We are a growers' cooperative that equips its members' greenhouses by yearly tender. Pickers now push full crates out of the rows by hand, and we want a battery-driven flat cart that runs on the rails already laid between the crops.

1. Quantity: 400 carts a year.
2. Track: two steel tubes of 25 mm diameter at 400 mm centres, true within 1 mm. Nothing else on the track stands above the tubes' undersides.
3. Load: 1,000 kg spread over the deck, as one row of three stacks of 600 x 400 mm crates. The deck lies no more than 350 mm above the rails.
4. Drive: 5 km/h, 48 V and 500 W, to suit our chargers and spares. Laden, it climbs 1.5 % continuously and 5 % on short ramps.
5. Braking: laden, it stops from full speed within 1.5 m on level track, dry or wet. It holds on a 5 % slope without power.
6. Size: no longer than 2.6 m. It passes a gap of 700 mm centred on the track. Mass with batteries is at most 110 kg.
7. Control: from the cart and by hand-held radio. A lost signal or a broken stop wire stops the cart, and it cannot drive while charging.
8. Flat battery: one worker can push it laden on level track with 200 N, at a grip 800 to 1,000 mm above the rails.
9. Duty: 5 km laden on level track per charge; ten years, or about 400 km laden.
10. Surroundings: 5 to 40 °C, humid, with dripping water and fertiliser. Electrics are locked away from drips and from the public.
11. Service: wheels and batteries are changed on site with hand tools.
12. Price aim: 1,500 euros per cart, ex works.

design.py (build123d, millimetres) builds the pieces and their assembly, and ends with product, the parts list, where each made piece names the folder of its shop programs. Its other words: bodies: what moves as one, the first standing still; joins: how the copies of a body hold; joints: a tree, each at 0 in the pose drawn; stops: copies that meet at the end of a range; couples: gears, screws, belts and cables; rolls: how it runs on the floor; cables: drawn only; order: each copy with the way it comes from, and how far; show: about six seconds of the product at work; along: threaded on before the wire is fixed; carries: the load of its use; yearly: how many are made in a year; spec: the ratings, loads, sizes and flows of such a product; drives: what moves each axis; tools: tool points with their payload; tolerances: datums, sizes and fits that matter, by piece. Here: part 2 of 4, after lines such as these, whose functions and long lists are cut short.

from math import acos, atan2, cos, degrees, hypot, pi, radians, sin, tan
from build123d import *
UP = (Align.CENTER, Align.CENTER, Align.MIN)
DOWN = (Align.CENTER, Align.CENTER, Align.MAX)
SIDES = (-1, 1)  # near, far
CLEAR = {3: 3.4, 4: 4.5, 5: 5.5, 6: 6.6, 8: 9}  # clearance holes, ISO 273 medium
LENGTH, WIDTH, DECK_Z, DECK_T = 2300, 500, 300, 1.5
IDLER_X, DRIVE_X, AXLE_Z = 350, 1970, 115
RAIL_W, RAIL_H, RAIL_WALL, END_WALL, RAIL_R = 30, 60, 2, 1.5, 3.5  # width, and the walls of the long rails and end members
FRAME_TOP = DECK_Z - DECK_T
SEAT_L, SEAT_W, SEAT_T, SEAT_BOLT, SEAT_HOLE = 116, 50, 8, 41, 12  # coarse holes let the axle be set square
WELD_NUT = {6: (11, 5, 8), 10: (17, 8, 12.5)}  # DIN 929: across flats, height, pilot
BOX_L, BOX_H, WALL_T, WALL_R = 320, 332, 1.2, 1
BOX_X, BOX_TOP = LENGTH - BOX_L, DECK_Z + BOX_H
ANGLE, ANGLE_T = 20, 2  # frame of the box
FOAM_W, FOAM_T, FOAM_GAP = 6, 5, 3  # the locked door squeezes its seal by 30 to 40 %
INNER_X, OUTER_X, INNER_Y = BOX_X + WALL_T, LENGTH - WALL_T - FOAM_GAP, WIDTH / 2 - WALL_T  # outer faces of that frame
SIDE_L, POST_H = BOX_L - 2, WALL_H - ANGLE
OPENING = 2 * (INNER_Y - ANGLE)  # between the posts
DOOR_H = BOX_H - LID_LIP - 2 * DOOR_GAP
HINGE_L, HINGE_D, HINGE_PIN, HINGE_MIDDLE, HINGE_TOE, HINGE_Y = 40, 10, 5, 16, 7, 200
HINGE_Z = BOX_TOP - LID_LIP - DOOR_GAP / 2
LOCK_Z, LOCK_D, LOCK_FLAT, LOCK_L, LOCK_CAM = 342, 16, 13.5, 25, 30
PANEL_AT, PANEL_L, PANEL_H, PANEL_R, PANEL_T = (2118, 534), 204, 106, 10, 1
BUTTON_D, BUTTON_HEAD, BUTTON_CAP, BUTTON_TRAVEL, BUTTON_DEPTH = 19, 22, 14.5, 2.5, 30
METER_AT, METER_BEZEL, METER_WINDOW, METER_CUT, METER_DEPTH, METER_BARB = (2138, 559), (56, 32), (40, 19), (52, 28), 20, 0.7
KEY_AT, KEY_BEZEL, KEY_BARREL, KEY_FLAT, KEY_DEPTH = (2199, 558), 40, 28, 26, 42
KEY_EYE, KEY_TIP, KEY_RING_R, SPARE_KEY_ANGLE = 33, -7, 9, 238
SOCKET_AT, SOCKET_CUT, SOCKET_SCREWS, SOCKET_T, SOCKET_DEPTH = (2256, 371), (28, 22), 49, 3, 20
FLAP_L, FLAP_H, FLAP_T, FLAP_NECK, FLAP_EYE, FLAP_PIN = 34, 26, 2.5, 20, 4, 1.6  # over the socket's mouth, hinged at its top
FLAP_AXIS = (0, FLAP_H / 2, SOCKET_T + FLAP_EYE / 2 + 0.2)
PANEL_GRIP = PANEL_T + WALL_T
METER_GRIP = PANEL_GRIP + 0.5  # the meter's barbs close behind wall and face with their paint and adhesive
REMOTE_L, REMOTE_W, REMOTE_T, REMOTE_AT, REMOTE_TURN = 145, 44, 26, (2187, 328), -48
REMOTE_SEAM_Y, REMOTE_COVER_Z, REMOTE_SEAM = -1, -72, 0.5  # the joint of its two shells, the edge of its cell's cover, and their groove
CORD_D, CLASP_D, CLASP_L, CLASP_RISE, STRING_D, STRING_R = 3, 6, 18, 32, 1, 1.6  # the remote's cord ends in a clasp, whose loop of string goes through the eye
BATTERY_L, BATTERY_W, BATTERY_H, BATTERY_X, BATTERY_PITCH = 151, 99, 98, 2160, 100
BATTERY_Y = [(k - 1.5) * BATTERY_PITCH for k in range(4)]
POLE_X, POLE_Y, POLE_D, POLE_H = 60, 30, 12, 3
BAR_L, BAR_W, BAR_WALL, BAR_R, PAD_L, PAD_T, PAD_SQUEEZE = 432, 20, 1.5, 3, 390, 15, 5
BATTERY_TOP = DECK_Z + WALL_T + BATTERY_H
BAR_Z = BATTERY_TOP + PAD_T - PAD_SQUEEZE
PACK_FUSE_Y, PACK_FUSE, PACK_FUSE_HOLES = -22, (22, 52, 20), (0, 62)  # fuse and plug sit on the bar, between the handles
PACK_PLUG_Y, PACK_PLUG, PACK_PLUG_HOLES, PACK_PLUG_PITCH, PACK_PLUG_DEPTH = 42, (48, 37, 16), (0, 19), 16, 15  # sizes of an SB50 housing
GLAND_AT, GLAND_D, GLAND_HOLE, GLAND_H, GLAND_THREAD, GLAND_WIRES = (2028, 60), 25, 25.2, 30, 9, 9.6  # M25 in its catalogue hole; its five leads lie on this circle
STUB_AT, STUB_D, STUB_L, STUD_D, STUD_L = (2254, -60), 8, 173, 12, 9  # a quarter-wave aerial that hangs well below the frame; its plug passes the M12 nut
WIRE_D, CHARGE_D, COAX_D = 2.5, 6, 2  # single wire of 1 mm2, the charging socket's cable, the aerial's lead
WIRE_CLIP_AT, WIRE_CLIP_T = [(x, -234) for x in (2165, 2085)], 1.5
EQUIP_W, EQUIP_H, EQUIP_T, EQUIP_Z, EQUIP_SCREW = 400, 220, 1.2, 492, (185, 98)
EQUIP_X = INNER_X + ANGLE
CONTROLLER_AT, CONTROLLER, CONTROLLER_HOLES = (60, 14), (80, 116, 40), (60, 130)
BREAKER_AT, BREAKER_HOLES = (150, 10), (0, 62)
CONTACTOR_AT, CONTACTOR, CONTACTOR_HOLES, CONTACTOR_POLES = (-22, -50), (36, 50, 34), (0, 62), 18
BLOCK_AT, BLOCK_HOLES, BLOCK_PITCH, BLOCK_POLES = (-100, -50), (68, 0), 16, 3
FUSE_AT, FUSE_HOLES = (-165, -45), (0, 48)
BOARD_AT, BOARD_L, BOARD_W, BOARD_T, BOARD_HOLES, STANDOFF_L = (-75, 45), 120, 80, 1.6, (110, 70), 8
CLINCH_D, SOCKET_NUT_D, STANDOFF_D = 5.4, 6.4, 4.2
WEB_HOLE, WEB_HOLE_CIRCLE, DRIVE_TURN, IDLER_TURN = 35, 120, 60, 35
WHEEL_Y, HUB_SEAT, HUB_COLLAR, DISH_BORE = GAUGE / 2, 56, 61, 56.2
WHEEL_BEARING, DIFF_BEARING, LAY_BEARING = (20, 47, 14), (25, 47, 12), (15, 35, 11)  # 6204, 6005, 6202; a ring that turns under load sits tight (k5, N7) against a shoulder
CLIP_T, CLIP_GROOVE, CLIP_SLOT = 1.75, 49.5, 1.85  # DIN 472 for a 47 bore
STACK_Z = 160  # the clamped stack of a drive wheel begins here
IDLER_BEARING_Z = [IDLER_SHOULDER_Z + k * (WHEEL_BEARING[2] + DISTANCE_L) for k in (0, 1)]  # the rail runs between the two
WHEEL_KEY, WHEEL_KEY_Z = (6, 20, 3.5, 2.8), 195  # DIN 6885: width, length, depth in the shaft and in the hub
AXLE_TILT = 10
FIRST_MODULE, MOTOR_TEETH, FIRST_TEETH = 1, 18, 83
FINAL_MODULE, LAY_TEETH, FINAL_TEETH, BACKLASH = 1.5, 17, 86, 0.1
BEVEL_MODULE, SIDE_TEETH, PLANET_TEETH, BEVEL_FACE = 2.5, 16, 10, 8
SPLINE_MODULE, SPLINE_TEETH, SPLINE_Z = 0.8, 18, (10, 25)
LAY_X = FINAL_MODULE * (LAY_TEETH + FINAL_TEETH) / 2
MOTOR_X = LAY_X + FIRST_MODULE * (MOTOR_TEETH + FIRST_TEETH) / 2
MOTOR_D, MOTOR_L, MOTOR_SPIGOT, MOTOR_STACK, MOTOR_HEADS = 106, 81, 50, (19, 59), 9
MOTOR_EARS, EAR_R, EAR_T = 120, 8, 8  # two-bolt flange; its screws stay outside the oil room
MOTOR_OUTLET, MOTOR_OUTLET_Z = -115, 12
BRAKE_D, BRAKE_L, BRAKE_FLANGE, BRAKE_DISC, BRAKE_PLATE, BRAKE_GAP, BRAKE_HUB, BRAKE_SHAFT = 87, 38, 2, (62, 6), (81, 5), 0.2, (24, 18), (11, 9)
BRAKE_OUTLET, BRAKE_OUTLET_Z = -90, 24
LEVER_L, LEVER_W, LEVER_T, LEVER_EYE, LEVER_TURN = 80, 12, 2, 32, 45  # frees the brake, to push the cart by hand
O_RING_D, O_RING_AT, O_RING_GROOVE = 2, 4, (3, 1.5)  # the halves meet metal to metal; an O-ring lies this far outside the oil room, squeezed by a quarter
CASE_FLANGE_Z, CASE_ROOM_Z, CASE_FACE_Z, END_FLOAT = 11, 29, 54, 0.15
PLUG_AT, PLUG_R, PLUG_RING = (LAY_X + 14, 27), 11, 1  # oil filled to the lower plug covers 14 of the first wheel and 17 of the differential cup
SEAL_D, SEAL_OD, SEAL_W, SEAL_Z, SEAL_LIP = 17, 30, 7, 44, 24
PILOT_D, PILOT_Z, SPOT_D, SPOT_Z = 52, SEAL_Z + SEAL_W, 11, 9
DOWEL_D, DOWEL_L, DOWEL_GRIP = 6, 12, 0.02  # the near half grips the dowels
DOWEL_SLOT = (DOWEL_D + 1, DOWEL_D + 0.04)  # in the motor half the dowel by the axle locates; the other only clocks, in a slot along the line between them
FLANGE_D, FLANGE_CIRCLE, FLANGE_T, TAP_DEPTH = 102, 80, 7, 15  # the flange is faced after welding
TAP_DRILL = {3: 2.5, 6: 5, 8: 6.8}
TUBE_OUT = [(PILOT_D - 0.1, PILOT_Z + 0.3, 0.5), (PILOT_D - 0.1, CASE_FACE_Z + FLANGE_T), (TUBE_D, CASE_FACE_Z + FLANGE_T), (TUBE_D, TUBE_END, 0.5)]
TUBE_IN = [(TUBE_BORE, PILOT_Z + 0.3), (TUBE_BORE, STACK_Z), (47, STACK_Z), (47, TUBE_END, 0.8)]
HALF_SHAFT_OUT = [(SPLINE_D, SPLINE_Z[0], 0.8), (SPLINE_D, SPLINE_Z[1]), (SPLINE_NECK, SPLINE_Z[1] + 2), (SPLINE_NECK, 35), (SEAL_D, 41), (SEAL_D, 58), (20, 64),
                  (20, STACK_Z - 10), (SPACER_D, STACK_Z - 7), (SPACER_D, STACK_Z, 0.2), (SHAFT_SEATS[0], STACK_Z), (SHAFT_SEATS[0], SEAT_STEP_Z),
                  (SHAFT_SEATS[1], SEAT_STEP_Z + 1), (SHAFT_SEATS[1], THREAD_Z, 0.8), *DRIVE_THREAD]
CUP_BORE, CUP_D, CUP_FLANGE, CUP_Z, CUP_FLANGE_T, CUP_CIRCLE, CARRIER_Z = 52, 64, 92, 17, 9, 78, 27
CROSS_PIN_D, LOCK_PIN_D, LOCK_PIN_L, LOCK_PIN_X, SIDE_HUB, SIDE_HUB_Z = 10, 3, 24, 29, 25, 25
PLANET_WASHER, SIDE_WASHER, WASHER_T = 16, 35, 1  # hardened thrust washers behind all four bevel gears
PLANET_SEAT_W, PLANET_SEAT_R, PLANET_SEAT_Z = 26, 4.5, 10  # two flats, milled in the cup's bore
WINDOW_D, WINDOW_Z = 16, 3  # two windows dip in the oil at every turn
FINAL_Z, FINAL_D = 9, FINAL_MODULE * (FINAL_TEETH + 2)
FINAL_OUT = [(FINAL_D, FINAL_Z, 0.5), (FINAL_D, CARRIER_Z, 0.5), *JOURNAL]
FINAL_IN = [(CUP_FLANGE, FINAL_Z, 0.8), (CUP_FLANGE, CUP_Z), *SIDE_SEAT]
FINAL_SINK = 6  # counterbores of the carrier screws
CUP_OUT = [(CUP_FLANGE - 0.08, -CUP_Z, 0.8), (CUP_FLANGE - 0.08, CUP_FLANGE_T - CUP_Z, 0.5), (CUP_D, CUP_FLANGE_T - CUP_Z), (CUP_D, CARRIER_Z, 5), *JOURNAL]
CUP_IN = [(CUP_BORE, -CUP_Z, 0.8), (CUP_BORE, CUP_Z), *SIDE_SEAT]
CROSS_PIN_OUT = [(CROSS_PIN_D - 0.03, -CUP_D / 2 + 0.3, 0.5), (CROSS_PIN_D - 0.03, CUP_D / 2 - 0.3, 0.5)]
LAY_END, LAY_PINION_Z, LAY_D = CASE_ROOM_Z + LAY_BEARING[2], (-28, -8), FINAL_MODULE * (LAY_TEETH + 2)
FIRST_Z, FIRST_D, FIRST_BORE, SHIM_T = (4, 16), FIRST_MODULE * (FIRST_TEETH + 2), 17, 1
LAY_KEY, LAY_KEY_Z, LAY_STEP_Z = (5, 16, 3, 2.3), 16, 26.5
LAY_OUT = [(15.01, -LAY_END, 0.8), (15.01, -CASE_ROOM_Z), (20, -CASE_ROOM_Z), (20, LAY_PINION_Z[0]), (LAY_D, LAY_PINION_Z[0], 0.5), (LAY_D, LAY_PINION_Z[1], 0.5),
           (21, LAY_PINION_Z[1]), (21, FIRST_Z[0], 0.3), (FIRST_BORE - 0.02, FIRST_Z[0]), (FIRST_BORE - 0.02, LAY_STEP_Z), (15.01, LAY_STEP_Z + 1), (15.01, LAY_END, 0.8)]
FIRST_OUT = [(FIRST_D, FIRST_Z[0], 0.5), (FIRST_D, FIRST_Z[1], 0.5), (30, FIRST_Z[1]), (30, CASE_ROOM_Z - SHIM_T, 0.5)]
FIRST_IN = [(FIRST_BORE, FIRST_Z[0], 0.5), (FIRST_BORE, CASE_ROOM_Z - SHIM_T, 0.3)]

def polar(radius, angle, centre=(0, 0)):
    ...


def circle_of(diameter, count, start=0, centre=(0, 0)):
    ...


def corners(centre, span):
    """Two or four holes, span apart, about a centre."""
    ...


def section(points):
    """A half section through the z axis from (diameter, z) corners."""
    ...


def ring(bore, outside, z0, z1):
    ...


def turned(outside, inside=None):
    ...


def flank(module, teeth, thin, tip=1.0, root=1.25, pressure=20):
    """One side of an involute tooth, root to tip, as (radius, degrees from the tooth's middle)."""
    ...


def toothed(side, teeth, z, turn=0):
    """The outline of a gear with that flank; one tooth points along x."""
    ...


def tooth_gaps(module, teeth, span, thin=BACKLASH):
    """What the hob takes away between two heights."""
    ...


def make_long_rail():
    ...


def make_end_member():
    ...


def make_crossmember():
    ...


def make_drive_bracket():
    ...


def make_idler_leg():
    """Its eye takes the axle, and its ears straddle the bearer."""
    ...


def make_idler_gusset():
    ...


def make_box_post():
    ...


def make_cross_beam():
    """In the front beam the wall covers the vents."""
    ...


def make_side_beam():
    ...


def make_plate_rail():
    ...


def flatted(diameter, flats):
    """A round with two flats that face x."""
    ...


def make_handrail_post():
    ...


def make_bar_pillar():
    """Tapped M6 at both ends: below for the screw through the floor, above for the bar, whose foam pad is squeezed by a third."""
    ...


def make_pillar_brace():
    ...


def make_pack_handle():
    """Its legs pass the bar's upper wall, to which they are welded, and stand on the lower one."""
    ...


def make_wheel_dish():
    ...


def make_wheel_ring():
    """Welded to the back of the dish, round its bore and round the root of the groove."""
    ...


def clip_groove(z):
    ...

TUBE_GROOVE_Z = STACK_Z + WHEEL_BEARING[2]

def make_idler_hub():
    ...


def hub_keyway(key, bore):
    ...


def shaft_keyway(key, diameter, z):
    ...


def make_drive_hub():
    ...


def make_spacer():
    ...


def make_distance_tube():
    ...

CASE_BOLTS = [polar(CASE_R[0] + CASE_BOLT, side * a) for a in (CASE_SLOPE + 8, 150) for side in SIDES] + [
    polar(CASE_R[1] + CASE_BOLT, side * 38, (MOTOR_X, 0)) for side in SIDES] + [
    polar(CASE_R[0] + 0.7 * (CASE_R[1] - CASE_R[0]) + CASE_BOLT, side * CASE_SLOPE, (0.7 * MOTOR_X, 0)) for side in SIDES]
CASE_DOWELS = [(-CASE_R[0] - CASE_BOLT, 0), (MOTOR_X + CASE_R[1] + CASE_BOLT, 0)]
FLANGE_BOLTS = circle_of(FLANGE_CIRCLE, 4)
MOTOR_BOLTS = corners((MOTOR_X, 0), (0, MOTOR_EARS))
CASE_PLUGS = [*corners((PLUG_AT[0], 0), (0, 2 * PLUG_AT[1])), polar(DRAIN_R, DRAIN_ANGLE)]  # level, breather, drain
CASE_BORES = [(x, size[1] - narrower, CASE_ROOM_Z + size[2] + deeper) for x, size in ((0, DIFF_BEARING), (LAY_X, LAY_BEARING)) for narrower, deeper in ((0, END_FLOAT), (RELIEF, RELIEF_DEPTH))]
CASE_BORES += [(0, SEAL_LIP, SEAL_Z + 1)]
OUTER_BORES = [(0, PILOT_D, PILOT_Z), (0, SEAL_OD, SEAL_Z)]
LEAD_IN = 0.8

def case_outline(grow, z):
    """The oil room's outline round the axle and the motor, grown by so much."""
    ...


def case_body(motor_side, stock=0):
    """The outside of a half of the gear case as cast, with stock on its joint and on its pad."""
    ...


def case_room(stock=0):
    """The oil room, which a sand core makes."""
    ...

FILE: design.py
def case_half(motor_side):
    inside_mouths, outside_mouths = case_mouths(motor_side)
    with BuildPart() as half:
        add(case_body(motor_side))
        add(case_room(), mode=Mode.SUBTRACT)
        for x, diameter, floor in CASE_BORES + [(MOTOR_X, MOTOR_SPIGOT, CASE_FACE_Z)] * motor_side:
            with Locations((x, 0, floor)):
                Cylinder(diameter / 2, floor - CASE_ROOM_Z, align=DOWN, mode=Mode.SUBTRACT)
        for x, diameter, floor in OUTER_BORES:
            with Locations((x, 0, floor)):
                Cylinder(diameter / 2, CASE_FACE_Z - floor, align=UP, mode=Mode.SUBTRACT)
        for x, diameter, z in inside_mouths:
            with Locations((x, 0, z)):
                Cone(diameter / 2 + LEAD_IN, diameter / 2, LEAD_IN, align=UP, mode=Mode.SUBTRACT)
        for x, diameter, z in outside_mouths:
            with Locations((x, 0, z)):
                Cone(diameter / 2, diameter / 2 + LEAD_IN, LEAD_IN, align=DOWN, mode=Mode.SUBTRACT)
        for size, places in blind_threads(motor_side):
            with Locations(*[(*at, CASE_FACE_Z) for at in places]):
                Cylinder(size / 2, TAP_DEPTH, align=DOWN, mode=Mode.SUBTRACT)
                Cylinder(TAP_DRILL[size] / 2, TAP_DEPTH + 3, align=DOWN, mode=Mode.SUBTRACT)
        with Locations(*CASE_DOWELS):
            for diameter, depth in dowel_hole(motor_side):
                Cylinder(diameter / 2, depth, align=UP, mode=Mode.SUBTRACT)
        if motor_side:
            with BuildSketch(), Locations(CASE_DOWELS[1]):  # the second dowel's seat is a slot
                SlotOverall(*DOWEL_SLOT)
            extrude(amount=dowel_hole(motor_side)[0][1], mode=Mode.SUBTRACT)
        with Locations(*CASE_BOLTS):
            Hole(3 if motor_side else CLEAR[6] / 2)
        if not motor_side:
            with Locations(*[(*at, SPOT_Z) for at in CASE_BOLTS]):
                Cylinder(SPOT_D / 2, 5, align=UP, mode=Mode.SUBTRACT)
            with Locations(*CASE_PLUGS):
                Hole(5)  # M10 x 1 for the breather and both oil plugs
            with BuildSketch():  # groove of the O-ring
                add(case_outline(O_RING_AT + O_RING_GROOVE[0] / 2, 0))
                add(case_outline(O_RING_AT - O_RING_GROOVE[0] / 2, 0), mode=Mode.SUBTRACT)
            extrude(amount=O_RING_GROOVE[1], dir=(0, 0, 1), mode=Mode.SUBTRACT)
    return half.part


def case_mouths(motor_side):
    """Bores with a lead-in, (x, diameter, z): those entered from the inside, and from the outside."""
    return ([(0, DIFF_BEARING[1], CASE_ROOM_Z), (LAY_X, LAY_BEARING[1], CASE_ROOM_Z)],
            [(0, PILOT_D, CASE_FACE_Z), (0, SEAL_OD, PILOT_Z)] + [(MOTOR_X, MOTOR_SPIGOT, CASE_FACE_Z)] * motor_side)


def dowel_hole(motor_side):
    """(diameter, depth) of its reamed seat and of the two steps behind, which keep the dowel from walking out."""
    return [(DOWEL_D if motor_side else DOWEL_D - DOWEL_GRIP, DOWEL_L / 2 + 0.5), (DOWEL_D - 0.2, DOWEL_L / 2 + 1.2), (DOWEL_D - 1, CASE_FLANGE_Z)]


def blind_threads(motor_side):
    """The tapped holes in the pad, (size, places); none of them reaches the oil."""
    return [(8, FLANGE_BOLTS)] + [(6, MOTOR_BOLTS)] * motor_side


def make_near_case():
    return case_half(False)


def make_motor_case():
    return case_half(True)


CARRIER_BOLTS = circle_of(CUP_CIRCLE, 6, 30)


def make_final_wheel():
    """The last spur gear, which also closes the differential."""
    with BuildPart() as wheel:
        revolve(turned(FINAL_OUT, FINAL_IN), Axis.Z)
        add(tooth_gaps(FINAL_MODULE, FINAL_TEETH, (FINAL_Z, CARRIER_Z)), mode=Mode.SUBTRACT)
        with Locations(*[(*at, CARRIER_Z) for at in CARRIER_BOLTS]):
            CounterBoreHole(CLEAR[6] / 2, SPOT_D / 2, FINAL_SINK)
    return wheel.part


def make_differential_cup():
    with BuildPart() as cup:
        revolve(turned(CUP_OUT, CUP_IN), Axis.Z)
        with BuildSketch(Plane.XY.offset(-CUP_Z)):
            RectangleRounded(CUP_BORE, PLANET_SEAT_W, PLANET_SEAT_R)
        extrude(amount=CUP_Z + PLANET_SEAT_Z, mode=Mode.SUBTRACT)
        with Locations(Pos(0, 0, WINDOW_Z) * Rot(90, 0, 0)):
            Hole(WINDOW_D / 2)
        with Locations(*CARRIER_BOLTS):
            Hole(3)
        Cylinder(CROSS_PIN_D / 2, CUP_D + 2, rotation=(0, 90, 0), mode=Mode.SUBTRACT)
        with Locations((LOCK_PIN_X, 0, -CUP_Z)):
            Cylinder((LOCK_PIN_D + 0.1) / 2, LOCK_PIN_L + 0.5, align=UP, mode=Mode.SUBTRACT)
    return cup.part


def make_cross_pin():
    with BuildPart() as pin:
        revolve(turned(CROSS_PIN_OUT), Axis.Z)
        with Locations((0, 0, LOCK_PIN_X)):
            Cylinder((LOCK_PIN_D + 0.1) / 2, CROSS_PIN_D + 2, rotation=(0, 90, 0), mode=Mode.SUBTRACT)
    return pin.part


def make_layshaft():
    with BuildPart() as shaft:
        revolve(turned(LAY_OUT), Axis.Z)
        add(tooth_gaps(FINAL_MODULE, LAY_TEETH, LAY_PINION_Z), mode=Mode.SUBTRACT)
        extrude(shaft_keyway(LAY_KEY, FIRST_BORE, LAY_KEY_Z), LAY_KEY[0], mode=Mode.SUBTRACT)
    return shaft.part


def make_first_wheel():
    with BuildPart() as wheel:
        revolve(turned(FIRST_OUT, FIRST_IN), Axis.Z)
        add(tooth_gaps(FIRST_MODULE, FIRST_TEETH, FIRST_Z), mode=Mode.SUBTRACT)
        extrude(hub_keyway(LAY_KEY, FIRST_BORE), CASE_ROOM_Z, mode=Mode.SUBTRACT)
    return wheel.part


def make_half_shaft():
    with BuildPart() as shaft:
        revolve(turned(HALF_SHAFT_OUT), Axis.Z)
        add(tooth_gaps(SPLINE_MODULE, SPLINE_TEETH, (SPLINE_Z[0], SPLINE_Z[1] + 2), 0.05), mode=Mode.SUBTRACT)
        extrude(shaft_keyway(WHEEL_KEY, WHEEL_BEARING[0], WHEEL_KEY_Z), WHEEL_KEY[0], mode=Mode.SUBTRACT)
    return shaft.part


def make_axle_tube():
    with BuildPart() as tube:
        revolve(turned(TUBE_OUT, TUBE_IN), Axis.Z)
        revolve(clip_groove(TUBE_GROOVE_Z), Axis.Z, mode=Mode.SUBTRACT)
    return tube.part


def make_axle_flange():
    with BuildPart() as flange:
        Cylinder(FLANGE_D / 2, FLANGE_T, align=UP)
        Hole((PILOT_D + 0.1) / 2)
        with Locations(*FLANGE_BOLTS):
            Hole(CLEAR[8] / 2)
    return flange.part


def make_axle_seat():
    with BuildPart() as seat:
        with BuildSketch():
            RectangleRounded(SEAT_L, SEAT_W, 6)
        extrude(amount=SEAT_T)
        with GridLocations(2 * SEAT_BOLT, 0, 2, 1):
            Hole(SEAT_HOLE / 2)
    return seat.part


# ================================================================ bought: gears and motor
def bevel_gear(teeth, mate, back, turn=0):
    """A forged straight bevel gear, its cone's apex at the origin; back gives the (diameter, z) corners behind the teeth."""
    cone = atan2(teeth, mate)
    distance, virtual = BEVEL_MODULE * hypot(teeth, mate) / 2, teeth / cos(cone)
    inner = 1 - BEVEL_FACE / distance
    heel = lambda up: (distance * sin(cone) + up * cos(cone), distance * cos(cone) - up * sin(cone))  # a point of the back cone
    side = [(heel(r - BEVEL_MODULE * virtual / 2), a / cos(cone)) for r, a in flank(BEVEL_MODULE, virtual, 0.15, 0.9, 1, 24)]
    seen_from_apex = lambda z: toothed([(r * z / height, a) for (r, height), a in side], teeth, z, turn)
    tip, root = heel(0.8 * BEVEL_MODULE), heel(-1.2 * BEVEL_MODULE)
    blank = [(0, inner * root[1]), *[(2 * k * r, k * z) for k, (r, z) in ((inner, root), (inner, tip), (1, tip), (1, root))]]
    with BuildPart(mode=Mode.PRIVATE) as gear:
        loft([seen_from_apex(4), seen_from_apex(CUP_BORE / 2)], ruled=True)
        revolve(section(blank + back + [(0, back[-1][1])]), Axis.Z, mode=Mode.INTERSECT)
    return gear.part


def make_side_gear():
    with BuildPart() as gear:
        back = CUP_Z - WASHER_T - 0.1
        add(bevel_gear(SIDE_TEETH, PLANET_TEETH, [(SIDE_WASHER, back), (SIDE_HUB - 0.1, back), (SIDE_HUB - 0.1, SIDE_HUB_Z - 0.2)], 180 / SIDE_TEETH))
        extrude(toothed(flank(SPLINE_MODULE, SPLINE_TEETH, -0.05, 1.15, 0.8), SPLINE_TEETH, 0), CARRIER_Z, dir=(0, 0, 1), mode=Mode.SUBTRACT)
    return gear.part


def make_planet_gear():
    with BuildPart() as gear:
        add(bevel_gear(PLANET_TEETH, SIDE_TEETH, [(PLANET_WASHER, CUP_BORE / 2 - WASHER_T - 0.1)]))
        Hole((CROSS_PIN_D + 0.05) / 2)
    return gear.part


MOTOR_BACK, MOTOR_NOSE = MOTOR_L - 7, -22
MOTOR_BEARINGS = (MOTOR_NOSE + 9, MOTOR_L - 2 - LAY_BEARING[2])


def make_motor_housing():
    with BuildPart() as housing:
        spigot = MOTOR_SPIGOT - 0.05
        revolve(turned([(spigot, MOTOR_NOSE, 1), (spigot, -9.4), (46.8, -9.4), (46.8, -6.6), (spigot, -6.6), (spigot, 0), (MOTOR_D, 0, 2), (MOTOR_D, MOTOR_BACK)],
                       [(30, MOTOR_NOSE), (30, MOTOR_BEARINGS[0]), (35, MOTOR_BEARINGS[0]), (35, 6), (96, 6), (96, MOTOR_BACK)]), Axis.Z)
        with Locations((0, 0, 24)), PolarLocations(MOTOR_D / 2, 30):
            Box(5, 5, MOTOR_BACK - 30, align=UP, mode=Mode.SUBTRACT)  # cooling ribs stand between these grooves
        with BuildSketch():  # the flange's two ears
            SlotCenterToCenter(MOTOR_EARS, 2 * EAR_R, rotation=90)
            Circle(MOTOR_SPIGOT / 2, mode=Mode.SUBTRACT)
            with GridLocations(0, MOTOR_EARS, 1, 2):
                Circle(CLEAR[6] / 2, mode=Mode.SUBTRACT)
        extrude(amount=EAR_T)
        with Locations(Rot(0, 0, MOTOR_OUTLET) * Pos(MOTOR_D / 2 - 3, 0, MOTOR_OUTLET_Z) * Rot(0, 90, 0)):
            Cylinder(10, 11, align=UP)
            Cylinder(6.5, 24, mode=Mode.SUBTRACT)  # cable outlet
    return housing.part


def make_motor_cover():
    with BuildPart() as cover:
        revolve(section([(18, MOTOR_L), (MOTOR_D - 6, MOTOR_L), (MOTOR_D, MOTOR_BACK + 4), (MOTOR_D, MOTOR_BACK), (96, MOTOR_BACK), (96, MOTOR_BACK - 3), (90, MOTOR_BACK - 3), (90, MOTOR_BACK + 1),
                         (45, MOTOR_BACK + 1), (45, MOTOR_BEARINGS[1]), (35, MOTOR_BEARINGS[1]), (35, MOTOR_L - 2), (18, MOTOR_L - 2)]), Axis.Z)
    return cover.part


def make_motor_stator():
    with BuildPart() as stator:
        with BuildSketch(Plane.XY.offset(MOTOR_STACK[0])):
            Circle(48)
            Circle(26, mode=Mode.SUBTRACT)
            with PolarLocations(35, 12):
                Rectangle(14, 8, mode=Mode.SUBTRACT)
        extrude(amount=MOTOR_STACK[1] - MOTOR_STACK[0])
    return stator.part


def make_motor_windings():
    with BuildPart() as windings:
        with Locations((0, 0, MOTOR_STACK[0])), PolarLocations(35, 12):
            Box(13.6, 7.6, MOTOR_STACK[1] - MOTOR_STACK[0], align=UP)
        for z in (MOTOR_STACK[0] - MOTOR_HEADS, MOTOR_STACK[1]):
            revolve(ring(54, 88, z, z + MOTOR_HEADS), Axis.Z)
    return windings.part


def make_motor_hall_board():
    z = MOTOR_STACK[0] - MOTOR_HEADS - BOARD_T
    with BuildPart() as board:
        revolve(ring(54, 80, z, z + BOARD_T), Axis.Z)
        with Locations((0, 0, z)), PolarLocations(27, 3, angular_range=90):
            Box(3, 4, BOARD_T, align=UP)
    return board.part


def make_motor_rotor():
    span = [z - CASE_FACE_Z for z in (FIRST_Z[0] - 1, FIRST_Z[1] + 1)]
    tip, (front, back) = FIRST_MODULE * (MOTOR_TEETH + 2), (MOTOR_STACK[0] - 6, MOTOR_STACK[1])
    with BuildPart() as rotor:
        revolve(turned([(tip, span[0], 0.5), (tip, span[1], 0.5), (14.9, span[1]), (14.9, MOTOR_BEARINGS[0] + 11.1), (20, MOTOR_BEARINGS[0] + 11.1), (20, front), (51, front), (51, back), (20, back),
                        (20, MOTOR_BEARINGS[1] - 0.1), (14.9, MOTOR_BEARINGS[1] - 0.1), (14.9, MOTOR_L, 0.5)]), Axis.Z)
        with BuildSketch(Plane.XY.offset(MOTOR_L)):  # two flats drive the brake's disc
            add(flatted(*BRAKE_SHAFT))
        extrude(amount=BRAKE_FLANGE + BRAKE_HUB[1])
        add(tooth_gaps(FIRST_MODULE, MOTOR_TEETH, span), mode=Mode.SUBTRACT)
    return rotor.part


BRAKE_PLATE_Z = BRAKE_FLANGE + BRAKE_DISC[1]


def make_brake_body():
    """Friction flange, dust band and coil body as one; the lever turns on its cap."""
    bore, coil, cap = BRAKE_HUB[0] + 1, BRAKE_PLATE_Z + BRAKE_PLATE[1] + BRAKE_GAP, BRAKE_L + LEVER_T + 0.2
    with BuildPart() as body:
        revolve(section([(bore, 0), (BRAKE_D, 0), (BRAKE_D, BRAKE_L - 1), (BRAKE_D - 2, BRAKE_L), (LEVER_EYE, BRAKE_L), (LEVER_EYE, cap), (LEVER_EYE + 4, cap), (LEVER_EYE + 4, cap + 1),
                         (0, cap + 1), (0, BRAKE_L), (bore, BRAKE_L), (bore, coil), (BRAKE_PLATE[0] + 1, coil), (BRAKE_PLATE[0] + 1, BRAKE_FLANGE), (bore, BRAKE_FLANGE)]), Axis.Z)
        with Locations(Rot(0, 0, BRAKE_OUTLET) * Pos(BRAKE_D / 2, 0, BRAKE_OUTLET_Z) * Rot(0, 90, 0)):
            Hole(2.5, 6)  # cable outlet
    return body.part


def make_brake_plate():
    """Drawn without current: its springs press it on the disc."""
    with BuildPart() as plate:
        revolve(ring(BRAKE_HUB[0] + 1, BRAKE_PLATE[0], BRAKE_PLATE_Z, BRAKE_PLATE_Z + BRAKE_PLATE[1]), Axis.Z)
    return plate.part


def make_brake_disc():
    with BuildPart() as disc:
        with Locations((0, 0, BRAKE_FLANGE)):
            for diameter, length in (BRAKE_DISC, BRAKE_HUB):
                Cylinder(diameter / 2, length, align=UP)
        extrude(flatted(*(size + 0.04 for size in BRAKE_SHAFT)), BRAKE_L, mode=Mode.SUBTRACT)
    return disc.part


def make_brake_lever():
    with BuildPart() as lever:
        with BuildSketch(Plane.XY.offset(BRAKE_L + 0.1)):
            Circle(LEVER_EYE / 2 + LEVER_W)
            SlotCenterPoint((LEVER_L / 2, 0), (LEVER_L - LEVER_W / 2, 0), LEVER_W)
            Circle(LEVER_EYE / 2 + 0.1, mode=Mode.SUBTRACT)
        extrude(amount=LEVER_T)
    return lever.part


def make_motor_bearing():
    with BuildPart() as bearing:
        revolve(ring(*LAY_BEARING[:2], 0, LAY_BEARING[2]), Axis.Z)
    return bearing.part


def lip_seal(shaft):
    """DIN 3760 type A: the air side lies on z = 0."""
    room = SEAL_OD - shaft
    case = [(0.93, 0), (1, 0.1), (1, 0.9), (0.93, 1), (0.76, 1), (0.72, 0.95), (0.72, 0.28)]
    lip = [(0.3, 0.28), (0.25, 0.42), (0.3, 0.56), (0.4, 0.6), (0.4, 0.75), (0.3, 0.95), (0.23, 0.95), (0, 0.72), (0.2, 0.28), (0.22, 0)]
    with BuildPart() as seal:
        revolve(section([(shaft + a * room, b * SEAL_W) for a, b in case] + [(shaft + 2 * a * SEAL_W, b * SEAL_W) for a, b in lip]), Axis.Z)
    return seal.part


def make_o_ring():
    with BuildPart() as seal:
        Torus(24, 1)
    return seal.part


def make_case_o_ring():
    """A round stock ring, drawn as it lies in its groove."""
    path = case_outline(O_RING_AT, 0).wire()
    with BuildPart() as seal:
        with BuildSketch(Plane(origin=path @ 0, x_dir=(0, 0, 1), z_dir=path % 0)):
            Circle(O_RING_D / 2)
        sweep(path=path)
    return seal.part


# ================================================================ bought: bearings and fasteners
def bearing_ring(size, outer):
    bore, outside, width = size
    split_at = round(bore + 0.32 * (outside - bore), 1)
    with BuildPart() as race:
        revolve(turned([(outside, 0, 0.6), (outside, width, 0.6)], [(split_at + 0.6, 0), (split_at + 0.6, width)]) if outer else
                turned([(split_at, 0), (split_at, width)], [(bore, 0, 0.6), (bore, width, 0.6)]), Axis.Z)
    return race.part


def make_circlip():
    outer, width, gap = CLIP_GROOVE / 2, 4.4, 7.3
    with BuildPart() as clip:
        with BuildSketch():
            Circle(outer)
            with Locations((0, -0.2 * width)):
                Circle(outer - 0.8 * width, mode=Mode.SUBTRACT)
            with Locations(*corners((0, 3.9 - outer), (gap + 5, 0))):
                Circle(2.9)
                Circle(1.25, mode=Mode.SUBTRACT)
            Rectangle(gap, 2 * outer, align=(Align.CENTER, Align.MAX), mode=Mode.SUBTRACT)
        extrude(amount=CLIP_T)
    return clip.part


def parallel_key(key):
    with BuildPart() as bar:
        with BuildSketch():
            SlotOverall(key[1], key[0])
        extrude(amount=key[0])
        chamfer(bar.edges().filter_by(Plane.XY), 0.3)
    return bar.part


def hexagon(flats, z):
    with BuildSketch(Plane.XY.offset(z), mode=Mode.PRIVATE) as shape:
        RegularPolygon(flats / 2, 6, major_radius=False)
    return shape.sketch


def cap_screw(size, length):
    head, socket = {6: (10, 5), 8: (13, 6)}[size]
    with BuildPart() as screw:
        revolve(turned([(size, -length, 0.6), (size, 0), (head, 0), (head, size, size / 12)]), Axis.Z)
        extrude(hexagon(socket, size), -0.55 * size, mode=Mode.SUBTRACT)
    return screw.part


def pan_screw(size, length):
    head, height = {3: (5.6, 2.4), 4: (8, 3.1), 5: (9.5, 3.7), 6: (12, 4.6)}[size]
    with BuildPart() as screw:
        revolve(turned([(size, -length, 0.12 * size), (size, 0), (head, 0), (head, height)]), Axis.Z)
        fillet(screw.edges().sort_by(Axis.Z)[-1], 0.55 * height)
        with Locations(Pos(0, 0, height), Pos(0, 0, height) * Rot(0, 0, 90)):
            Box(0.5 * head, 0.2 * size, 0.6 * height, align=DOWN, mode=Mode.SUBTRACT)
    return screw.part


def flange_bolt(size, length):
    flats, flange, rim, height = {6: (10, 14.2, 1.1, 6.6), 10: (15, 22.3, 1.5, 9.2)}[size]
    with BuildPart() as bolt:
        revolve(turned([(size, -length, size / 10), (size, 0), (flange, 0), (flange, rim), (flats, 0.4 * size)]), Axis.Z)
        extrude(hexagon(flats, 0), height)
    return bolt.part


def make_wheel_nut():
    with BuildPart() as nut:
        extrude(hexagon(24, 0), 15)
        revolve(turned([(27.8, 0), (27.8, 15, 1.6)]), Axis.Z, mode=Mode.INTERSECT)
        revolve(turned([(34.5, 0), (34.5, 2.4), (22.6, 5), (22.6, 19.1, 1.7)]), Axis.Z)
        Hole(8)
    return nut.part


def washer(bore, outside, thickness):
    with BuildPart() as disc:
        revolve(ring(bore, outside, 0, thickness), Axis.Z)
    return disc.part


def weld_nut(size):
    flats, height, pilot = WELD_NUT[size]
    with BuildPart() as nut:
        extrude(hexagon(flats, 0), height)
        Cylinder(pilot / 2, 1, align=DOWN)
        Hole(size / 2)
    return nut.part


def clinch_nut(size):
    body, shank = {4: (7.9, CLINCH_D), 5: (8.7, SOCKET_NUT_D)}[size]
    with BuildPart() as nut:
        revolve(turned([(shank, -0.9), (shank, 0), (body, 0), (body, 2)], [(size, -0.9), (size, 2)]), Axis.Z)
    return nut.part


def dowel(diameter, length, edge=None):
    with BuildPart() as pin:
        revolve(turned([(diameter, z, edge or diameter / 10) for z in (0, length)]), Axis.Z)
    return pin.part


def make_oil_plug():
    with BuildPart() as plug:
        revolve(turned([(10, -8, 0.7), (10, 0), (14, 0), (14, 3, 0.5)]), Axis.Z)
        extrude(hexagon(5, 3), -5, mode=Mode.SUBTRACT)
    return plug.part


def make_breather():
    with BuildPart() as breather:
        revolve(turned([(10, -8, 0.7), (10, 0), (9, 5), (9, 9), (13, 9), (13, 15, 2)]), Axis.Z)
        extrude(hexagon(14, 0), 5)
        with Locations((0, 0, 7)):
            Cylinder(1.5, 15, align=DOWN, mode=Mode.SUBTRACT)
            Cylinder(1, 10, rotation=(90, 0, 0), mode=Mode.SUBTRACT)
    return breather.part


# ================================================================ bought: door fittings
def hinge_section(toe):
    """A knuckle of drop section; its flat toe is welded to the sheet."""
    with BuildSketch(mode=Mode.PRIVATE) as drop:
        Circle(HINGE_D / 2)
        Polygon((0, 0), (-HINGE_D / 2, 0), (-HINGE_D / 2, toe * HINGE_TOE), (0.8 - HINGE_D / 2, toe * HINGE_TOE), (1.2, toe * 4.8), align=None)
        Circle(HINGE_PIN / 2 + 0.05 * (toe < 0), mode=Mode.SUBTRACT)
    return drop.sketch


def make_hinge_fork():
    with BuildPart() as fork:
        extrude(hinge_section(1), HINGE_L / 2, both=True)
        Cylinder(HINGE_D / 2 + 0.8, HINGE_MIDDLE + 0.4, mode=Mode.SUBTRACT)
        Box(HINGE_D, HINGE_D - 1, HINGE_MIDDLE + 0.4, mode=Mode.SUBTRACT)
    return fork.part


def make_hinge_knuckle():
    with BuildPart() as knuckle:
        extrude(hinge_section(-1), HINGE_MIDDLE / 2, both=True)
    return knuckle.part

def make_door_seal():
    """Stuck on the door, where it meets both posts and the beam, and drawn unsqueezed about the middle of its gap; its origin is the middle of the door's lower edge."""
    width, height = OPENING + ANGLE, DOOR_H - FOAM_W / 2 - 0.5
    with BuildPart() as seal:
        with BuildSketch():
            Rectangle(width + FOAM_W, height + FOAM_W / 2, align=(Align.CENTER, Align.MIN))
            Rectangle(width - FOAM_W, height - FOAM_W / 2, align=(Align.CENTER, Align.MIN), mode=Mode.SUBTRACT)
        extrude(amount=FOAM_T)
    return seal.part


def make_lock_barrel():
    with BuildPart() as barrel:
        extrude(flatted(LOCK_D, LOCK_FLAT), -LOCK_L)
        revolve(turned([(19, 0), (19, 2, 0.8)]), Axis.Z)
        Hole(5.55)
    return barrel.part


CAM_Z, CAM_T, CAM_SQUARE = -LOCK_L - 0.2, 2, 6


def make_lock_plug():
    with BuildPart() as plug:
        revolve(turned([(11, CAM_Z), (11, 2)]), Axis.Z)
        Box(6.8, 2.3, LOCK_L, mode=Mode.SUBTRACT)
        with Locations((0, 0, CAM_Z - CAM_T + 0.1)):
            Box(CAM_SQUARE - 0.1, CAM_SQUARE - 0.1, CAM_T, align=UP)
            Cylinder(2, 9, align=UP, mode=Mode.SUBTRACT)
    return plug.part


def make_lock_cam():
    with BuildPart() as cam:
        with BuildSketch(Plane.XY.offset(CAM_Z)):
            with Locations(((LOCK_CAM - 9) / 2, 0)):
                RectangleRounded(LOCK_CAM + 9, 18, 5)
            Rectangle(CAM_SQUARE, CAM_SQUARE, mode=Mode.SUBTRACT)
        extrude(amount=-CAM_T)
    return cam.part


def panel_nut(thread, flats, thickness, grip):
    with BuildPart() as nut:
        extrude(hexagon(flats, -grip), -thickness)
        Hole(thread / 2)
    return nut.part


# ================================================================ bought: controls; the panel's front is z = 0
def make_button_body():
    with BuildPart() as body:
        revolve(turned([(BUTTON_D - 2, -BUTTON_DEPTH), (BUTTON_D - 2, -16), (BUTTON_D, -16), (BUTTON_D, 0), (BUTTON_HEAD, 0), (BUTTON_HEAD, 2, 0.8)]), Axis.Z)
        with Locations((0, 0, -BUTTON_DEPTH)), GridLocations(4.75, 0, 3, 1):
            Box(0.5, 2.8, 7, align=DOWN)
        with Locations((0, 0, -0.6 - BUTTON_TRAVEL)):
            Cylinder(BUTTON_CAP / 2 + 0.1, 9, align=UP, mode=Mode.SUBTRACT)
    return body.part


def make_button_cap():
    with BuildPart() as cap:
        revolve(turned([(BUTTON_CAP, -0.5), (BUTTON_CAP, 5)]), Axis.Z)
        fillet(cap.edges().sort_by(Axis.Z)[-1], 1)
    return cap.part


def make_voltmeter():
    with BuildPart() as meter:
        Box(*METER_BEZEL, 2.5, align=UP)
        chamfer(meter.edges().group_by(Axis.Z)[-1], 0.8)
        with Locations((0, 0, 1.5)):
            Box(*METER_WINDOW, 1, align=UP, mode=Mode.SUBTRACT)
            Box(METER_WINDOW[0] + 2, METER_WINDOW[1] + 2, 0.8, mode=Mode.SUBTRACT)
        Box(METER_CUT[0] - 7, METER_CUT[1], METER_DEPTH, align=DOWN)
        edge, catch = METER_CUT[0] / 2, -METER_GRIP
        with BuildSketch(Plane.XZ):  # two snap arms
            Polygon((edge - 4, -METER_DEPTH), (edge, -METER_DEPTH), (edge, catch - 5), (edge + METER_BARB, catch), (edge, catch), (edge, -0.5), (edge - 1.2, -0.5), (edge - 1.2, 2 - METER_DEPTH), (edge - 4, 2 - METER_DEPTH), align=None)
            mirror(about=Plane.YZ)
        extrude(amount=6, both=True)
    return meter.part


def make_voltmeter_window():
    with BuildPart() as window:
        with Locations((0, 0, 1.5)):
            Box(METER_WINDOW[0] + 2, METER_WINDOW[1] + 2, 0.8)
    return window.part


def make_key_switch():
    with BuildPart() as switch:
        revolve(turned([(KEY_BEZEL, 0), (KEY_BEZEL, 7)]), Axis.Z)
        fillet(switch.edges().sort_by(Axis.Z)[-1], 4)
        extrude(flatted(KEY_BARREL, KEY_FLAT), -18)
        Cylinder(12, KEY_DEPTH, align=DOWN)
        with Locations((0, 0, -20)):
            Cylinder(8.1, 30, align=UP, mode=Mode.SUBTRACT)
    return switch.part


def make_key_plug():
    with BuildPart() as plug:
        revolve(turned([(16, -19.9), (16, 7.5, 0.5)]), Axis.Z)
        with Locations((0, 0, KEY_TIP)):
            Box(2.2, 7.2, 20, align=UP, mode=Mode.SUBTRACT)
    return plug.part


def make_key():
    with BuildPart() as key:
        with Locations((0, 0, KEY_TIP)):
            Box(2, 7, 14 - KEY_TIP, align=UP)
        with BuildSketch(Plane.YZ) as head:
            Polygon((-5, 12), (5, 12), (11, 20), (6, KEY_EYE + 5), (-6, KEY_EYE + 5), (-11, 20), align=None)
            fillet(head.vertices(), 3)
            with Locations((0, KEY_EYE)):
                Circle(3, mode=Mode.SUBTRACT)
        extrude(amount=2.2, both=True)
    return key.part


def make_key_ring():
    with BuildPart() as loop:
        Torus(KEY_RING_R, 0.6)
    return loop.part


def make_charging_socket():
    with BuildPart() as socket:
        with BuildSketch():
            with BuildLine():
                with GridLocations(SOCKET_SCREWS, 0, 2, 1) as ears:
                    for ear in ears.locations:
                        CenterArc(ear.position, 6.5, 0, 360)
                Polyline(*[(x * (SOCKET_CUT[0] / 2 + 1), y * (SOCKET_CUT[1] / 2 + 4)) for x, y in ((-1, -1), (1, -1), (1, 1), (-1, 1))], close=True)
            make_hull()
            with GridLocations(SOCKET_SCREWS, 0, 2, 1):
                Circle(CLEAR[5] / 2, mode=Mode.SUBTRACT)
        extrude(amount=SOCKET_T)
        Box(*SOCKET_CUT, SOCKET_DEPTH, align=DOWN)
        with Locations((0, 0, -12)):
            Box(SOCKET_CUT[0] - 4, SOCKET_CUT[1] - 5, 20, align=UP, mode=Mode.SUBTRACT)
            with Locations((-7, -2), (0, 2), (7, -2)):
                Box(2, 4, 11, align=UP)
        with Locations(FLAP_AXIS):  # the flap's pin, between two ears
            Cylinder(FLAP_PIN / 2, FLAP_NECK + 2, rotation=(0, 90, 0))
            with GridLocations(FLAP_NECK + 5.4, 0, 2, 1):
                Cylinder(FLAP_EYE / 2, 5, rotation=(0, 90, 0))
                Box(5, FLAP_EYE, FLAP_EYE, align=DOWN)
    return socket.part


def make_socket_flap():
    with BuildPart() as flap:
        with BuildSketch(Plane.XY.offset(SOCKET_T + 0.1)):
            with Locations((0, -FLAP_H / 2)):
                RectangleRounded(FLAP_L, FLAP_H - FLAP_EYE / 2 - 0.5, 3, align=(Align.CENTER, Align.MIN))
            Rectangle(FLAP_NECK, FLAP_H)
        extrude(amount=FLAP_T)
        with Locations(FLAP_AXIS):
            Cylinder(FLAP_EYE / 2, FLAP_NECK, rotation=(0, 90, 0))
            Cylinder(FLAP_PIN / 2 + 0.1, FLAP_NECK, rotation=(0, 90, 0), mode=Mode.SUBTRACT)
    return flap.part


REMOTE_KEYS, AERIAL_AT, REMOTE_EYE = [(0, -REMOTE_T / 2, 11 * (k - 1.5) - 42) for k in range(4)], (7 - REMOTE_W / 2, -5), 3


def make_remote():
    """Hangs from the eye at the origin; its keys face -y."""
    with BuildPart() as remote:
        with BuildSketch(Plane.YZ):
            with BuildLine():
                front, back = -REMOTE_T / 2, REMOTE_T / 2
                Polyline((back - 2, 0), (front, 0), (front, -REMOTE_L), (back - 4, -REMOTE_L))
                Spline((back - 4, -REMOTE_L), (back, 30 - REMOTE_L), (back - 3.5, -48), (back, -14), (back - 2, 0))
            make_face()
        extrude(amount=REMOTE_W / 2, both=True)
        fillet(remote.edges(), 3)
        with BuildSketch(Plane.XZ.offset(-REMOTE_SEAM_Y)), Locations((0, -REMOTE_L / 2)):
            Rectangle(REMOTE_W + 2, REMOTE_L + 2)
            RectangleRounded(REMOTE_W - 2 * REMOTE_SEAM, REMOTE_L - 2 * REMOTE_SEAM, 2.5, mode=Mode.SUBTRACT)
        extrude(amount=REMOTE_SEAM, mode=Mode.SUBTRACT)
        with BuildSketch(Plane.XY.offset(REMOTE_COVER_Z)), Locations((0, REMOTE_SEAM_Y)):
            Rectangle(REMOTE_W + 2, REMOTE_T, align=(Align.CENTER, Align.MIN))
            RectangleRounded(REMOTE_W - 2 * REMOTE_SEAM, 2 * (back - 3.5 - REMOTE_SEAM_Y), 2.5, mode=Mode.SUBTRACT)
        extrude(amount=REMOTE_SEAM, mode=Mode.SUBTRACT)
        with Locations(*REMOTE_KEYS):
            add(make_remote_key(), mode=Mode.SUBTRACT)
        with Locations(AERIAL_AT):
            Cylinder(2.5, 7, align=DOWN, mode=Mode.SUBTRACT)
        with Locations(Rot(90, 0, 0)):
            Torus(REMOTE_EYE, 1)
    return remote.part


def make_remote_key():
    with BuildPart() as key:
        with BuildSketch(Plane.XZ):
            RectangleRounded(14.6, 7.2, 3)
        extrude(amount=1, both=True)
        with Locations((0, 1.5, 0)):
            Box(17, 1, 9.6)  # its rim lies behind the case
    return key.part


def make_cord_clasp():
    """It pinches the cord, and its halves pull apart at the groove; they are drawn shut and as one. The origin is the top of the remote's eye, round which the loop lies."""
    top = CLASP_RISE + CLASP_L
    with BuildPart() as clasp:
        with BuildLine(Plane.YZ):
            turn = CenterArc((0, 0), STRING_R, 180, 180)
            for end in (0, 1):
                Line(turn @ end, turn @ end + (0, CLASP_RISE + 1))
        with BuildSketch(Plane(origin=(0, STRING_R, CLASP_RISE + 1))):
            Circle(STRING_D / 2)
        sweep()
        groove = [(d, CLASP_RISE + CLASP_L / 3 + z) for d, z in ((CLASP_D, 0), (CLASP_D - 1, 0), (CLASP_D - 1, 0.5), (CLASP_D, 0.5))]
        revolve(turned([(CLASP_D, CLASP_RISE, 0.5), *groove, (CLASP_D, top, 1)]), Axis.Z)
        with Locations((0, 0, top)):
            Hole(CORD_D / 2, CLASP_L / 2)
    return clasp.part


def make_remote_aerial():
    with BuildPart() as aerial:
        revolve(turned([(5, -6), (5, 14), (6.5, 14), (6.5, 20, 1.5)]), Axis.Z)
    return aerial.part


# ================================================================ bought: supply and drive electrics
def make_battery():
    with BuildPart() as battery:
        with BuildSketch():
            RectangleRounded(BATTERY_L, BATTERY_W, 4)
        extrude(amount=BATTERY_H)
        chamfer(battery.edges().filter_by(Plane.XY), 1)
        with Locations(*[(POLE_X, side * POLE_Y, BATTERY_H) for side in SIDES]):
            Cylinder(POLE_D / 2, POLE_H, align=UP)
            with Locations((0, 0, POLE_H)):
                Cylinder(2.5, 9, align=DOWN, mode=Mode.SUBTRACT)
    return battery.part


LUG_L, LUG_Z = 22, 2.8


def make_ring_terminal():
    with BuildPart() as lug:
        with BuildSketch():
            Circle(4.75)
            Rectangle(9, 4.8, align=(Align.MIN, Align.CENTER))
            Circle(2.65, mode=Mode.SUBTRACT)
        extrude(amount=1)
        with Locations(Pos(LUG_L, 0, LUG_Z) * Rot(0, 90, 0)):
            Cylinder(3.35, LUG_L - 8, align=DOWN)
            Cylinder(2.5, 10, align=DOWN, mode=Mode.SUBTRACT)
    return lug.part


def make_pole_boot():
    """Stretched over the post; it covers the screw and the ring terminal."""
    with BuildPart() as boot:
        with BuildSketch(Plane.XY.offset(-POLE_H)):
            Circle(POLE_D / 2 + 2)
            Rectangle(LUG_L + 2, 10.5, align=(Align.MIN, Align.CENTER))
        extrude(amount=POLE_H + 8)
        fillet(boot.edges().group_by(Axis.Z)[-1], 1.5)
        with BuildSketch(Plane.XY.offset(-POLE_H)):
            Circle(POLE_D / 2 - 0.1)
            Rectangle(LUG_L + 2, 6.8, align=(Align.MIN, Align.CENTER))
        extrude(amount=POLE_H + 6.5, mode=Mode.SUBTRACT)
    return boot.part


CONTROLLER_PLUGS = {"hall": (-25, 14), "signal": (-25, 28), "phases": (0, 22), "power": (24, 22)}
FOOT_T = 3  # all units on the equipment plate, and the pack's fuse, have feet this thick


def footed(length, width, holes, screw=4):
    with BuildSketch(mode=Mode.PRIVATE) as foot:
        RectangleRounded(length, width, 3)
        with Locations(*corners((0, 0), holes)):
            Circle(CLEAR[screw] / 2, mode=Mode.SUBTRACT)
    return foot.sketch


def make_controller():
    width, length, height = CONTROLLER
    with BuildPart() as controller:
        extrude(footed(width, CONTROLLER_HOLES[1] + 12, CONTROLLER_HOLES), FOOT_T)
        Box(width, length, height, align=UP)
        with Locations((0, 0, height)), GridLocations(8, 0, 9, 1):
            Box(5, length - 6, 5, align=DOWN, mode=Mode.SUBTRACT)  # cooling ribs stand between these grooves
        for name, (x, z) in CONTROLLER_PLUGS.items():  # keyed sockets
            with Locations((x, -length / 2, z)):
                Box(19 if name == "phases" else 17, 4, 10)
                Box(17 if name == "phases" else 15, 4, 8, mode=Mode.SUBTRACT)
    return controller.part


def make_breaker():
    with BuildPart() as breaker:
        extrude(footed(40, BREAKER_HOLES[1] + 12, BREAKER_HOLES), FOOT_T)
        Box(40, 48, 32, align=UP)
        with Locations((0, 10, 32)):
            Box(22, 6, 7, align=UP)  # reset lever
        with Locations(*[(side * 12, -24, 20) for side in SIDES]):
            Cylinder(4, 8, rotation=(90, 0, 0), mode=Mode.SUBTRACT)  # cage terminals
    return breaker.part


def make_contactor():
    width, length, height = CONTACTOR
    with BuildPart() as contactor:
        extrude(footed(width, CONTACTOR_HOLES[1] + 12, CONTACTOR_HOLES), FOOT_T)
        Box(width, length, height, align=UP)
        with Locations((0, 0, height)), GridLocations(CONTACTOR_POLES, 0, 2, 1):
            Hole(4, 5)  # shrouded main terminals
        with Locations((0, length / 2, height - 10)), GridLocations(CONTACTOR_POLES, 0, 2, 1):
            Box(6.3, 12, 0.8)  # tags of the coil
    return contactor.part


def make_pack_fuse():
    with BuildPart() as holder:
        extrude(footed(BAR_W, PACK_FUSE_HOLES[1] + 10, PACK_FUSE_HOLES, 3), FOOT_T)
        Box(*PACK_FUSE, align=UP)
        chamfer(holder.edges().group_by(Axis.Z)[-1], 2)
        with Locations(*[Pos(PACK_FUSE[0] / 2, side * (BATTERY_PITCH / 2 - POLE_Y), PACK_FUSE[2] / 2) * Rot(0, 90, 0) for side in SIDES]):
            Hole(3.5, 5)  # the leads' ways to the two studs under the cover
    return holder.part


def make_pack_plug():
    """The half that stays on the pack; the harness's half goes in from -x, and only one way round."""
    length, width, height = PACK_PLUG
    with BuildPart() as plug:
        Box(length, width, height, align=UP)
        with Locations(*corners((0, 0), PACK_PLUG_HOLES)):
            Hole(CLEAR[3] / 2)
        with Locations(*[Pos(length / 2, side * PACK_PLUG_PITCH / 2, height / 2) * Rot(0, 90, 0) for side in SIDES]):
            Hole(4, PACK_PLUG_DEPTH)
        with Locations((-length / 2, 0, height / 2)):
            Box(2 * PACK_PLUG_DEPTH, width - 4, height - 4, mode=Mode.SUBTRACT)
            Box(PACK_PLUG_DEPTH, 3, height / 2, align=(Align.MIN, Align.CENTER, Align.MIN))  # key
    return plug.part


def make_terminal_block():
    with BuildPart() as block:
        extrude(footed(BLOCK_HOLES[0] + 12, 32, BLOCK_HOLES), FOOT_T)
        Box(BLOCK_POLES * BLOCK_PITCH + 2, 32, 20, align=UP)
        with Locations((0, 0, 10)), GridLocations(BLOCK_PITCH, 0, BLOCK_POLES, 1):
            Box(BLOCK_PITCH - 2, 32, 10, align=UP, mode=Mode.SUBTRACT)
            with GridLocations(0, 14, 1, 2):
                Cylinder(4, 4, align=UP)
    return block.part


def make_fuse_holder():
    with BuildPart() as holder:
        extrude(footed(22, FUSE_HOLES[1] + 12, FUSE_HOLES), FOOT_T)
        Box(22, 34, 18, align=UP)
        with Locations((0, 0, 18)):
            Box(6, 19, 7, align=UP)  # blade fuse
    return holder.part


def make_cable_gland():
    """Its two shells and slit seal close round leads that have their plugs on; they are drawn shut and as one"""
    with BuildPart() as gland:
        revolve(turned([(GLAND_D, -GLAND_THREAD, 0.7), (GLAND_D, 0), (29, 0), (29, GLAND_H)]), Axis.Z)
        fillet(gland.edges().sort_by(Axis.Z)[-1], 5)
        for z0, z1 in ((1, 7.2), (8.2, 19.2)):
            extrude(hexagon(30, z0), z1 - z0)
        with Locations((0, 0, -GLAND_THREAD)):
            Cylinder(8.9, GLAND_THREAD + 7.2, align=UP, mode=Mode.SUBTRACT)
        with PolarLocations(GLAND_WIRES / 2, 5):
            Hole(2.3)
    return gland.part


def make_stub_aerial():
    with BuildPart() as aerial:
        revolve(turned([(STUD_D, -STUD_L, 0.6), (STUD_D, 0), (STUD_D + 6, 0), (STUD_D + 6, 8, 1), (STUB_D, 8), (STUB_D, STUB_L, 2)]), Axis.Z)
    return aerial.part


def make_battery_pad():
    with BuildPart() as pad:
        Box(PAD_L, BAR_W, PAD_T, align=UP)
    return pad.part


def make_wire_clip():
    with BuildPart() as clip:
        Box(20, 16, WIRE_CLIP_T, align=UP)
        Box(10, CHARGE_D + COAX_D + 3.4, WIRE_CLIP_T + CHARGE_D + 1.7, align=UP)
        with Locations((0, 0, WIRE_CLIP_T)):
            Box(10, CHARGE_D + COAX_D + 0.4, CHARGE_D + 0.2, align=UP, mode=Mode.SUBTRACT)
            Box(10, CHARGE_D / 2, 2 * CHARGE_D, align=UP, mode=Mode.SUBTRACT)  # the leads are pushed in here
    return clip.part


# ================================================================ places
def frame_at(origin, x_dir, z_dir):
    return Plane(origin=origin, x_dir=x_dir, z_dir=z_dir).location


def lifted(z):
    return Pos(0, 0, z)


FLIP = Rot(180, 0, 0)
AXLE = frame_at((DRIVE_X, 0, AXLE_Z), (cos(radians(AXLE_TILT)), 0, sin(radians(AXLE_TILT))), (0, 1, 0))
HALVES = [AXLE * FLIP, AXLE]  # near and far, z outward
NEAR_HALF = HALVES[0]
LAYSHAFT, MOTOR = AXLE * Pos(LAY_X, 0), AXLE * Pos(MOTOR_X, 0, CASE_FACE_Z)
BRAKE = MOTOR * lifted(MOTOR_L)
IDLERS = [frame_at((IDLER_X, 0, AXLE_Z), (1, 0, 0), (0, side, 0)) for side in SIDES]
DRIVERS = [frame_at((DRIVE_X, 0, AXLE_Z), (1, 0, 0), (0, side, 0)) for side in SIDES]
WHEELS = [place * Rot(0, 0, -side * turn) * lifted(WHEEL_Y) for places, turn in ((DRIVERS, DRIVE_TURN), (IDLERS, IDLER_TURN)) for place, side in zip(places, SIDES)]
MESHED = Rot(0, 0, 180 / MOTOR_TEETH)  # turns a gap of the motor's pinion to the first wheel
KEYED = Rot(0, 90, 0)  # lays a key along a shaft, on its +x side
EQUIP = frame_at((EQUIP_X, 0, EQUIP_Z), (0, 1, 0), (1, 0, 0))
ON_EQUIP = EQUIP * lifted(EQUIP_T)
BOARD = EQUIP * Pos(*BOARD_AT, STANDOFF_L)
HINGES = [frame_at((LENGTH + HINGE_D / 2, side * HINGE_Y, HINGE_Z), (1, 0, 0), (0, -1, 0)) for side in SIDES]
LOCK = frame_at((LENGTH, 0, LOCK_Z), (0, 1, 0), (1, 0, 0))
POLES = [Pos(BATTERY_X + POLE_X, y + side * POLE_Y, BATTERY_TOP + POLE_H) for y in BATTERY_Y for side in SIDES]
ON_BAR = Pos(BATTERY_X, 0, BAR_Z + BAR_W)


def on_side(at, out=PANEL_T):
    return frame_at((at[0], -WIDTH / 2 - out, at[1]), (1, 0, 0), (0, -1, 0))


KEY, SOCKET = on_side(KEY_AT), on_side(SOCKET_AT, 0)
GLAND, STUB = [Pos(*at, FRAME_TOP) * FLIP for at in (GLAND_AT, STUB_AT)]
KEY_RING = KEY * Pos(*polar(KEY_RING_R, SPARE_KEY_ANGLE), KEY_EYE)
SPARE_KEY = KEY_RING * Rot(0, 0, SPARE_KEY_ANGLE) * Pos(KEY_RING_R + KEY_EYE, 0) * Rot(0, -90, 0) * Rot(0, 0, 90)
REMOTE = Pos(REMOTE_AT[0], KEY_RING.position.Y, REMOTE_AT[1]) * Rot(0, 0, REMOTE_TURN)

if __name__ == "__main__":
    long_rail, end_member, crossmember, bracket = make_long_rail(), make_end_member(), make_crossmember(), make_drive_bracket()
    leg, gusset, post, cross_beam, side_beam = make_idler_leg(), make_idler_gusset(), make_box_post(), make_cross_beam(), make_side_beam()
    plate_rail, hand_post, dish, wheel_ring, spacer, distance_tube = make_plate_rail(), make_handrail_post(), make_wheel_dish(), make_wheel_ring(), make_spacer(), make_distance_tube()
    idler_hub, drive_hub, half_shaft, tube, flange, seat = make_idler_hub(), make_drive_hub(), make_half_shaft(), make_axle_tube(), make_axle_flange(), make_axle_seat()
    side_gear, planet_gear, motor_bearing, axle_seal, circlip = make_side_gear(), make_planet_gear(), make_motor_bearing(), lip_seal(SEAL_D), make_circlip()
    wheel_inner, wheel_outer, diff_inner, diff_outer, lay_inner, lay_outer = [bearing_ring(size, outer) for size in (WHEEL_BEARING, DIFF_BEARING, LAY_BEARING) for outer in (False, True)]
    wheel_key, wheel_nut, axle_bolt, case_dowel = parallel_key(WHEEL_KEY), make_wheel_nut(), flange_bolt(10, 30), dowel(DOWEL_D, DOWEL_L)
    carrier_screw, case_screw, flange_screw, tray_screw = cap_screw(6, 12), cap_screw(6, 20), cap_screw(8, 20), flange_bolt(6, 16)
    oil_plug, plug_ring, pole_washer, wire_clip = make_oil_plug(), washer(10.2, 14, PLUG_RING), washer(5.3, 10, 0.5), make_wire_clip()
    side_washer, planet_washer = washer(SIDE_HUB + 0.1, SIDE_WASHER, WASHER_T), washer(CROSS_PIN_D + 0.1, PLANET_WASHER, WASHER_T)
    board_screw, plug_screw, unit_screw, plate_screw, pole_screw = pan_screw(3, 6), pan_screw(3, 20), pan_screw(4, 8), pan_screw(6, 10), pan_screw(5, 8)
    bracket_nut, rail_nut, unit_nut, socket_nut, standoff = weld_nut(10), weld_nut(6), clinch_nut(4), clinch_nut(5), washer(3, STANDOFF_D, STANDOFF_L)
    button_body, button_cap, button_nut = make_button_body(), make_button_cap(), panel_nut(BUTTON_D, 22, 3, PANEL_GRIP)
    hinge_fork, hinge_knuckle, hinge_pin = make_hinge_fork(), make_hinge_knuckle(), dowel(HINGE_PIN, HINGE_L)
    battery, pillar, brace, handle = make_battery(), make_bar_pillar(), make_pillar_brace(), make_pack_handle()
    lug, boot, key, remote_key = make_ring_terminal(), make_pole_boot(), make_key(), make_remote_key()
    rail_z, beam_z, box_middle = FRAME_TOP - RAIL_H / 2, BOX_TOP - WALL_T, (INNER_X + OUTER_X) / 2
    upright = Pos(0, 0, DECK_Z + POST_H / 2) * frame_at((0, 0, 0), (0, 0, 1), (0, 1, 0))
    wheel_bearings = [half * lifted(STACK_Z) for half in HALVES] + [idler * lifted(z) for idler in IDLERS for z in IDLER_BEARING_Z]
    lay_bearings = [half * Pos(LAY_X, 0, CASE_ROOM_Z) for half in HALVES]
    assembly = Compound(children=[
        *[Pos(LENGTH / 2, side * (WIDTH - RAIL_W) / 2, rail_z) * Rot(0, 0, 90 + 90 * side) * long_rail for side in SIDES],  # Long rail
        *[Pos((LENGTH + side * (LENGTH - RAIL_W)) / 2, 0, rail_z) * Rot(0, 0, 90 * side) * end_member for side in SIDES],  # End member
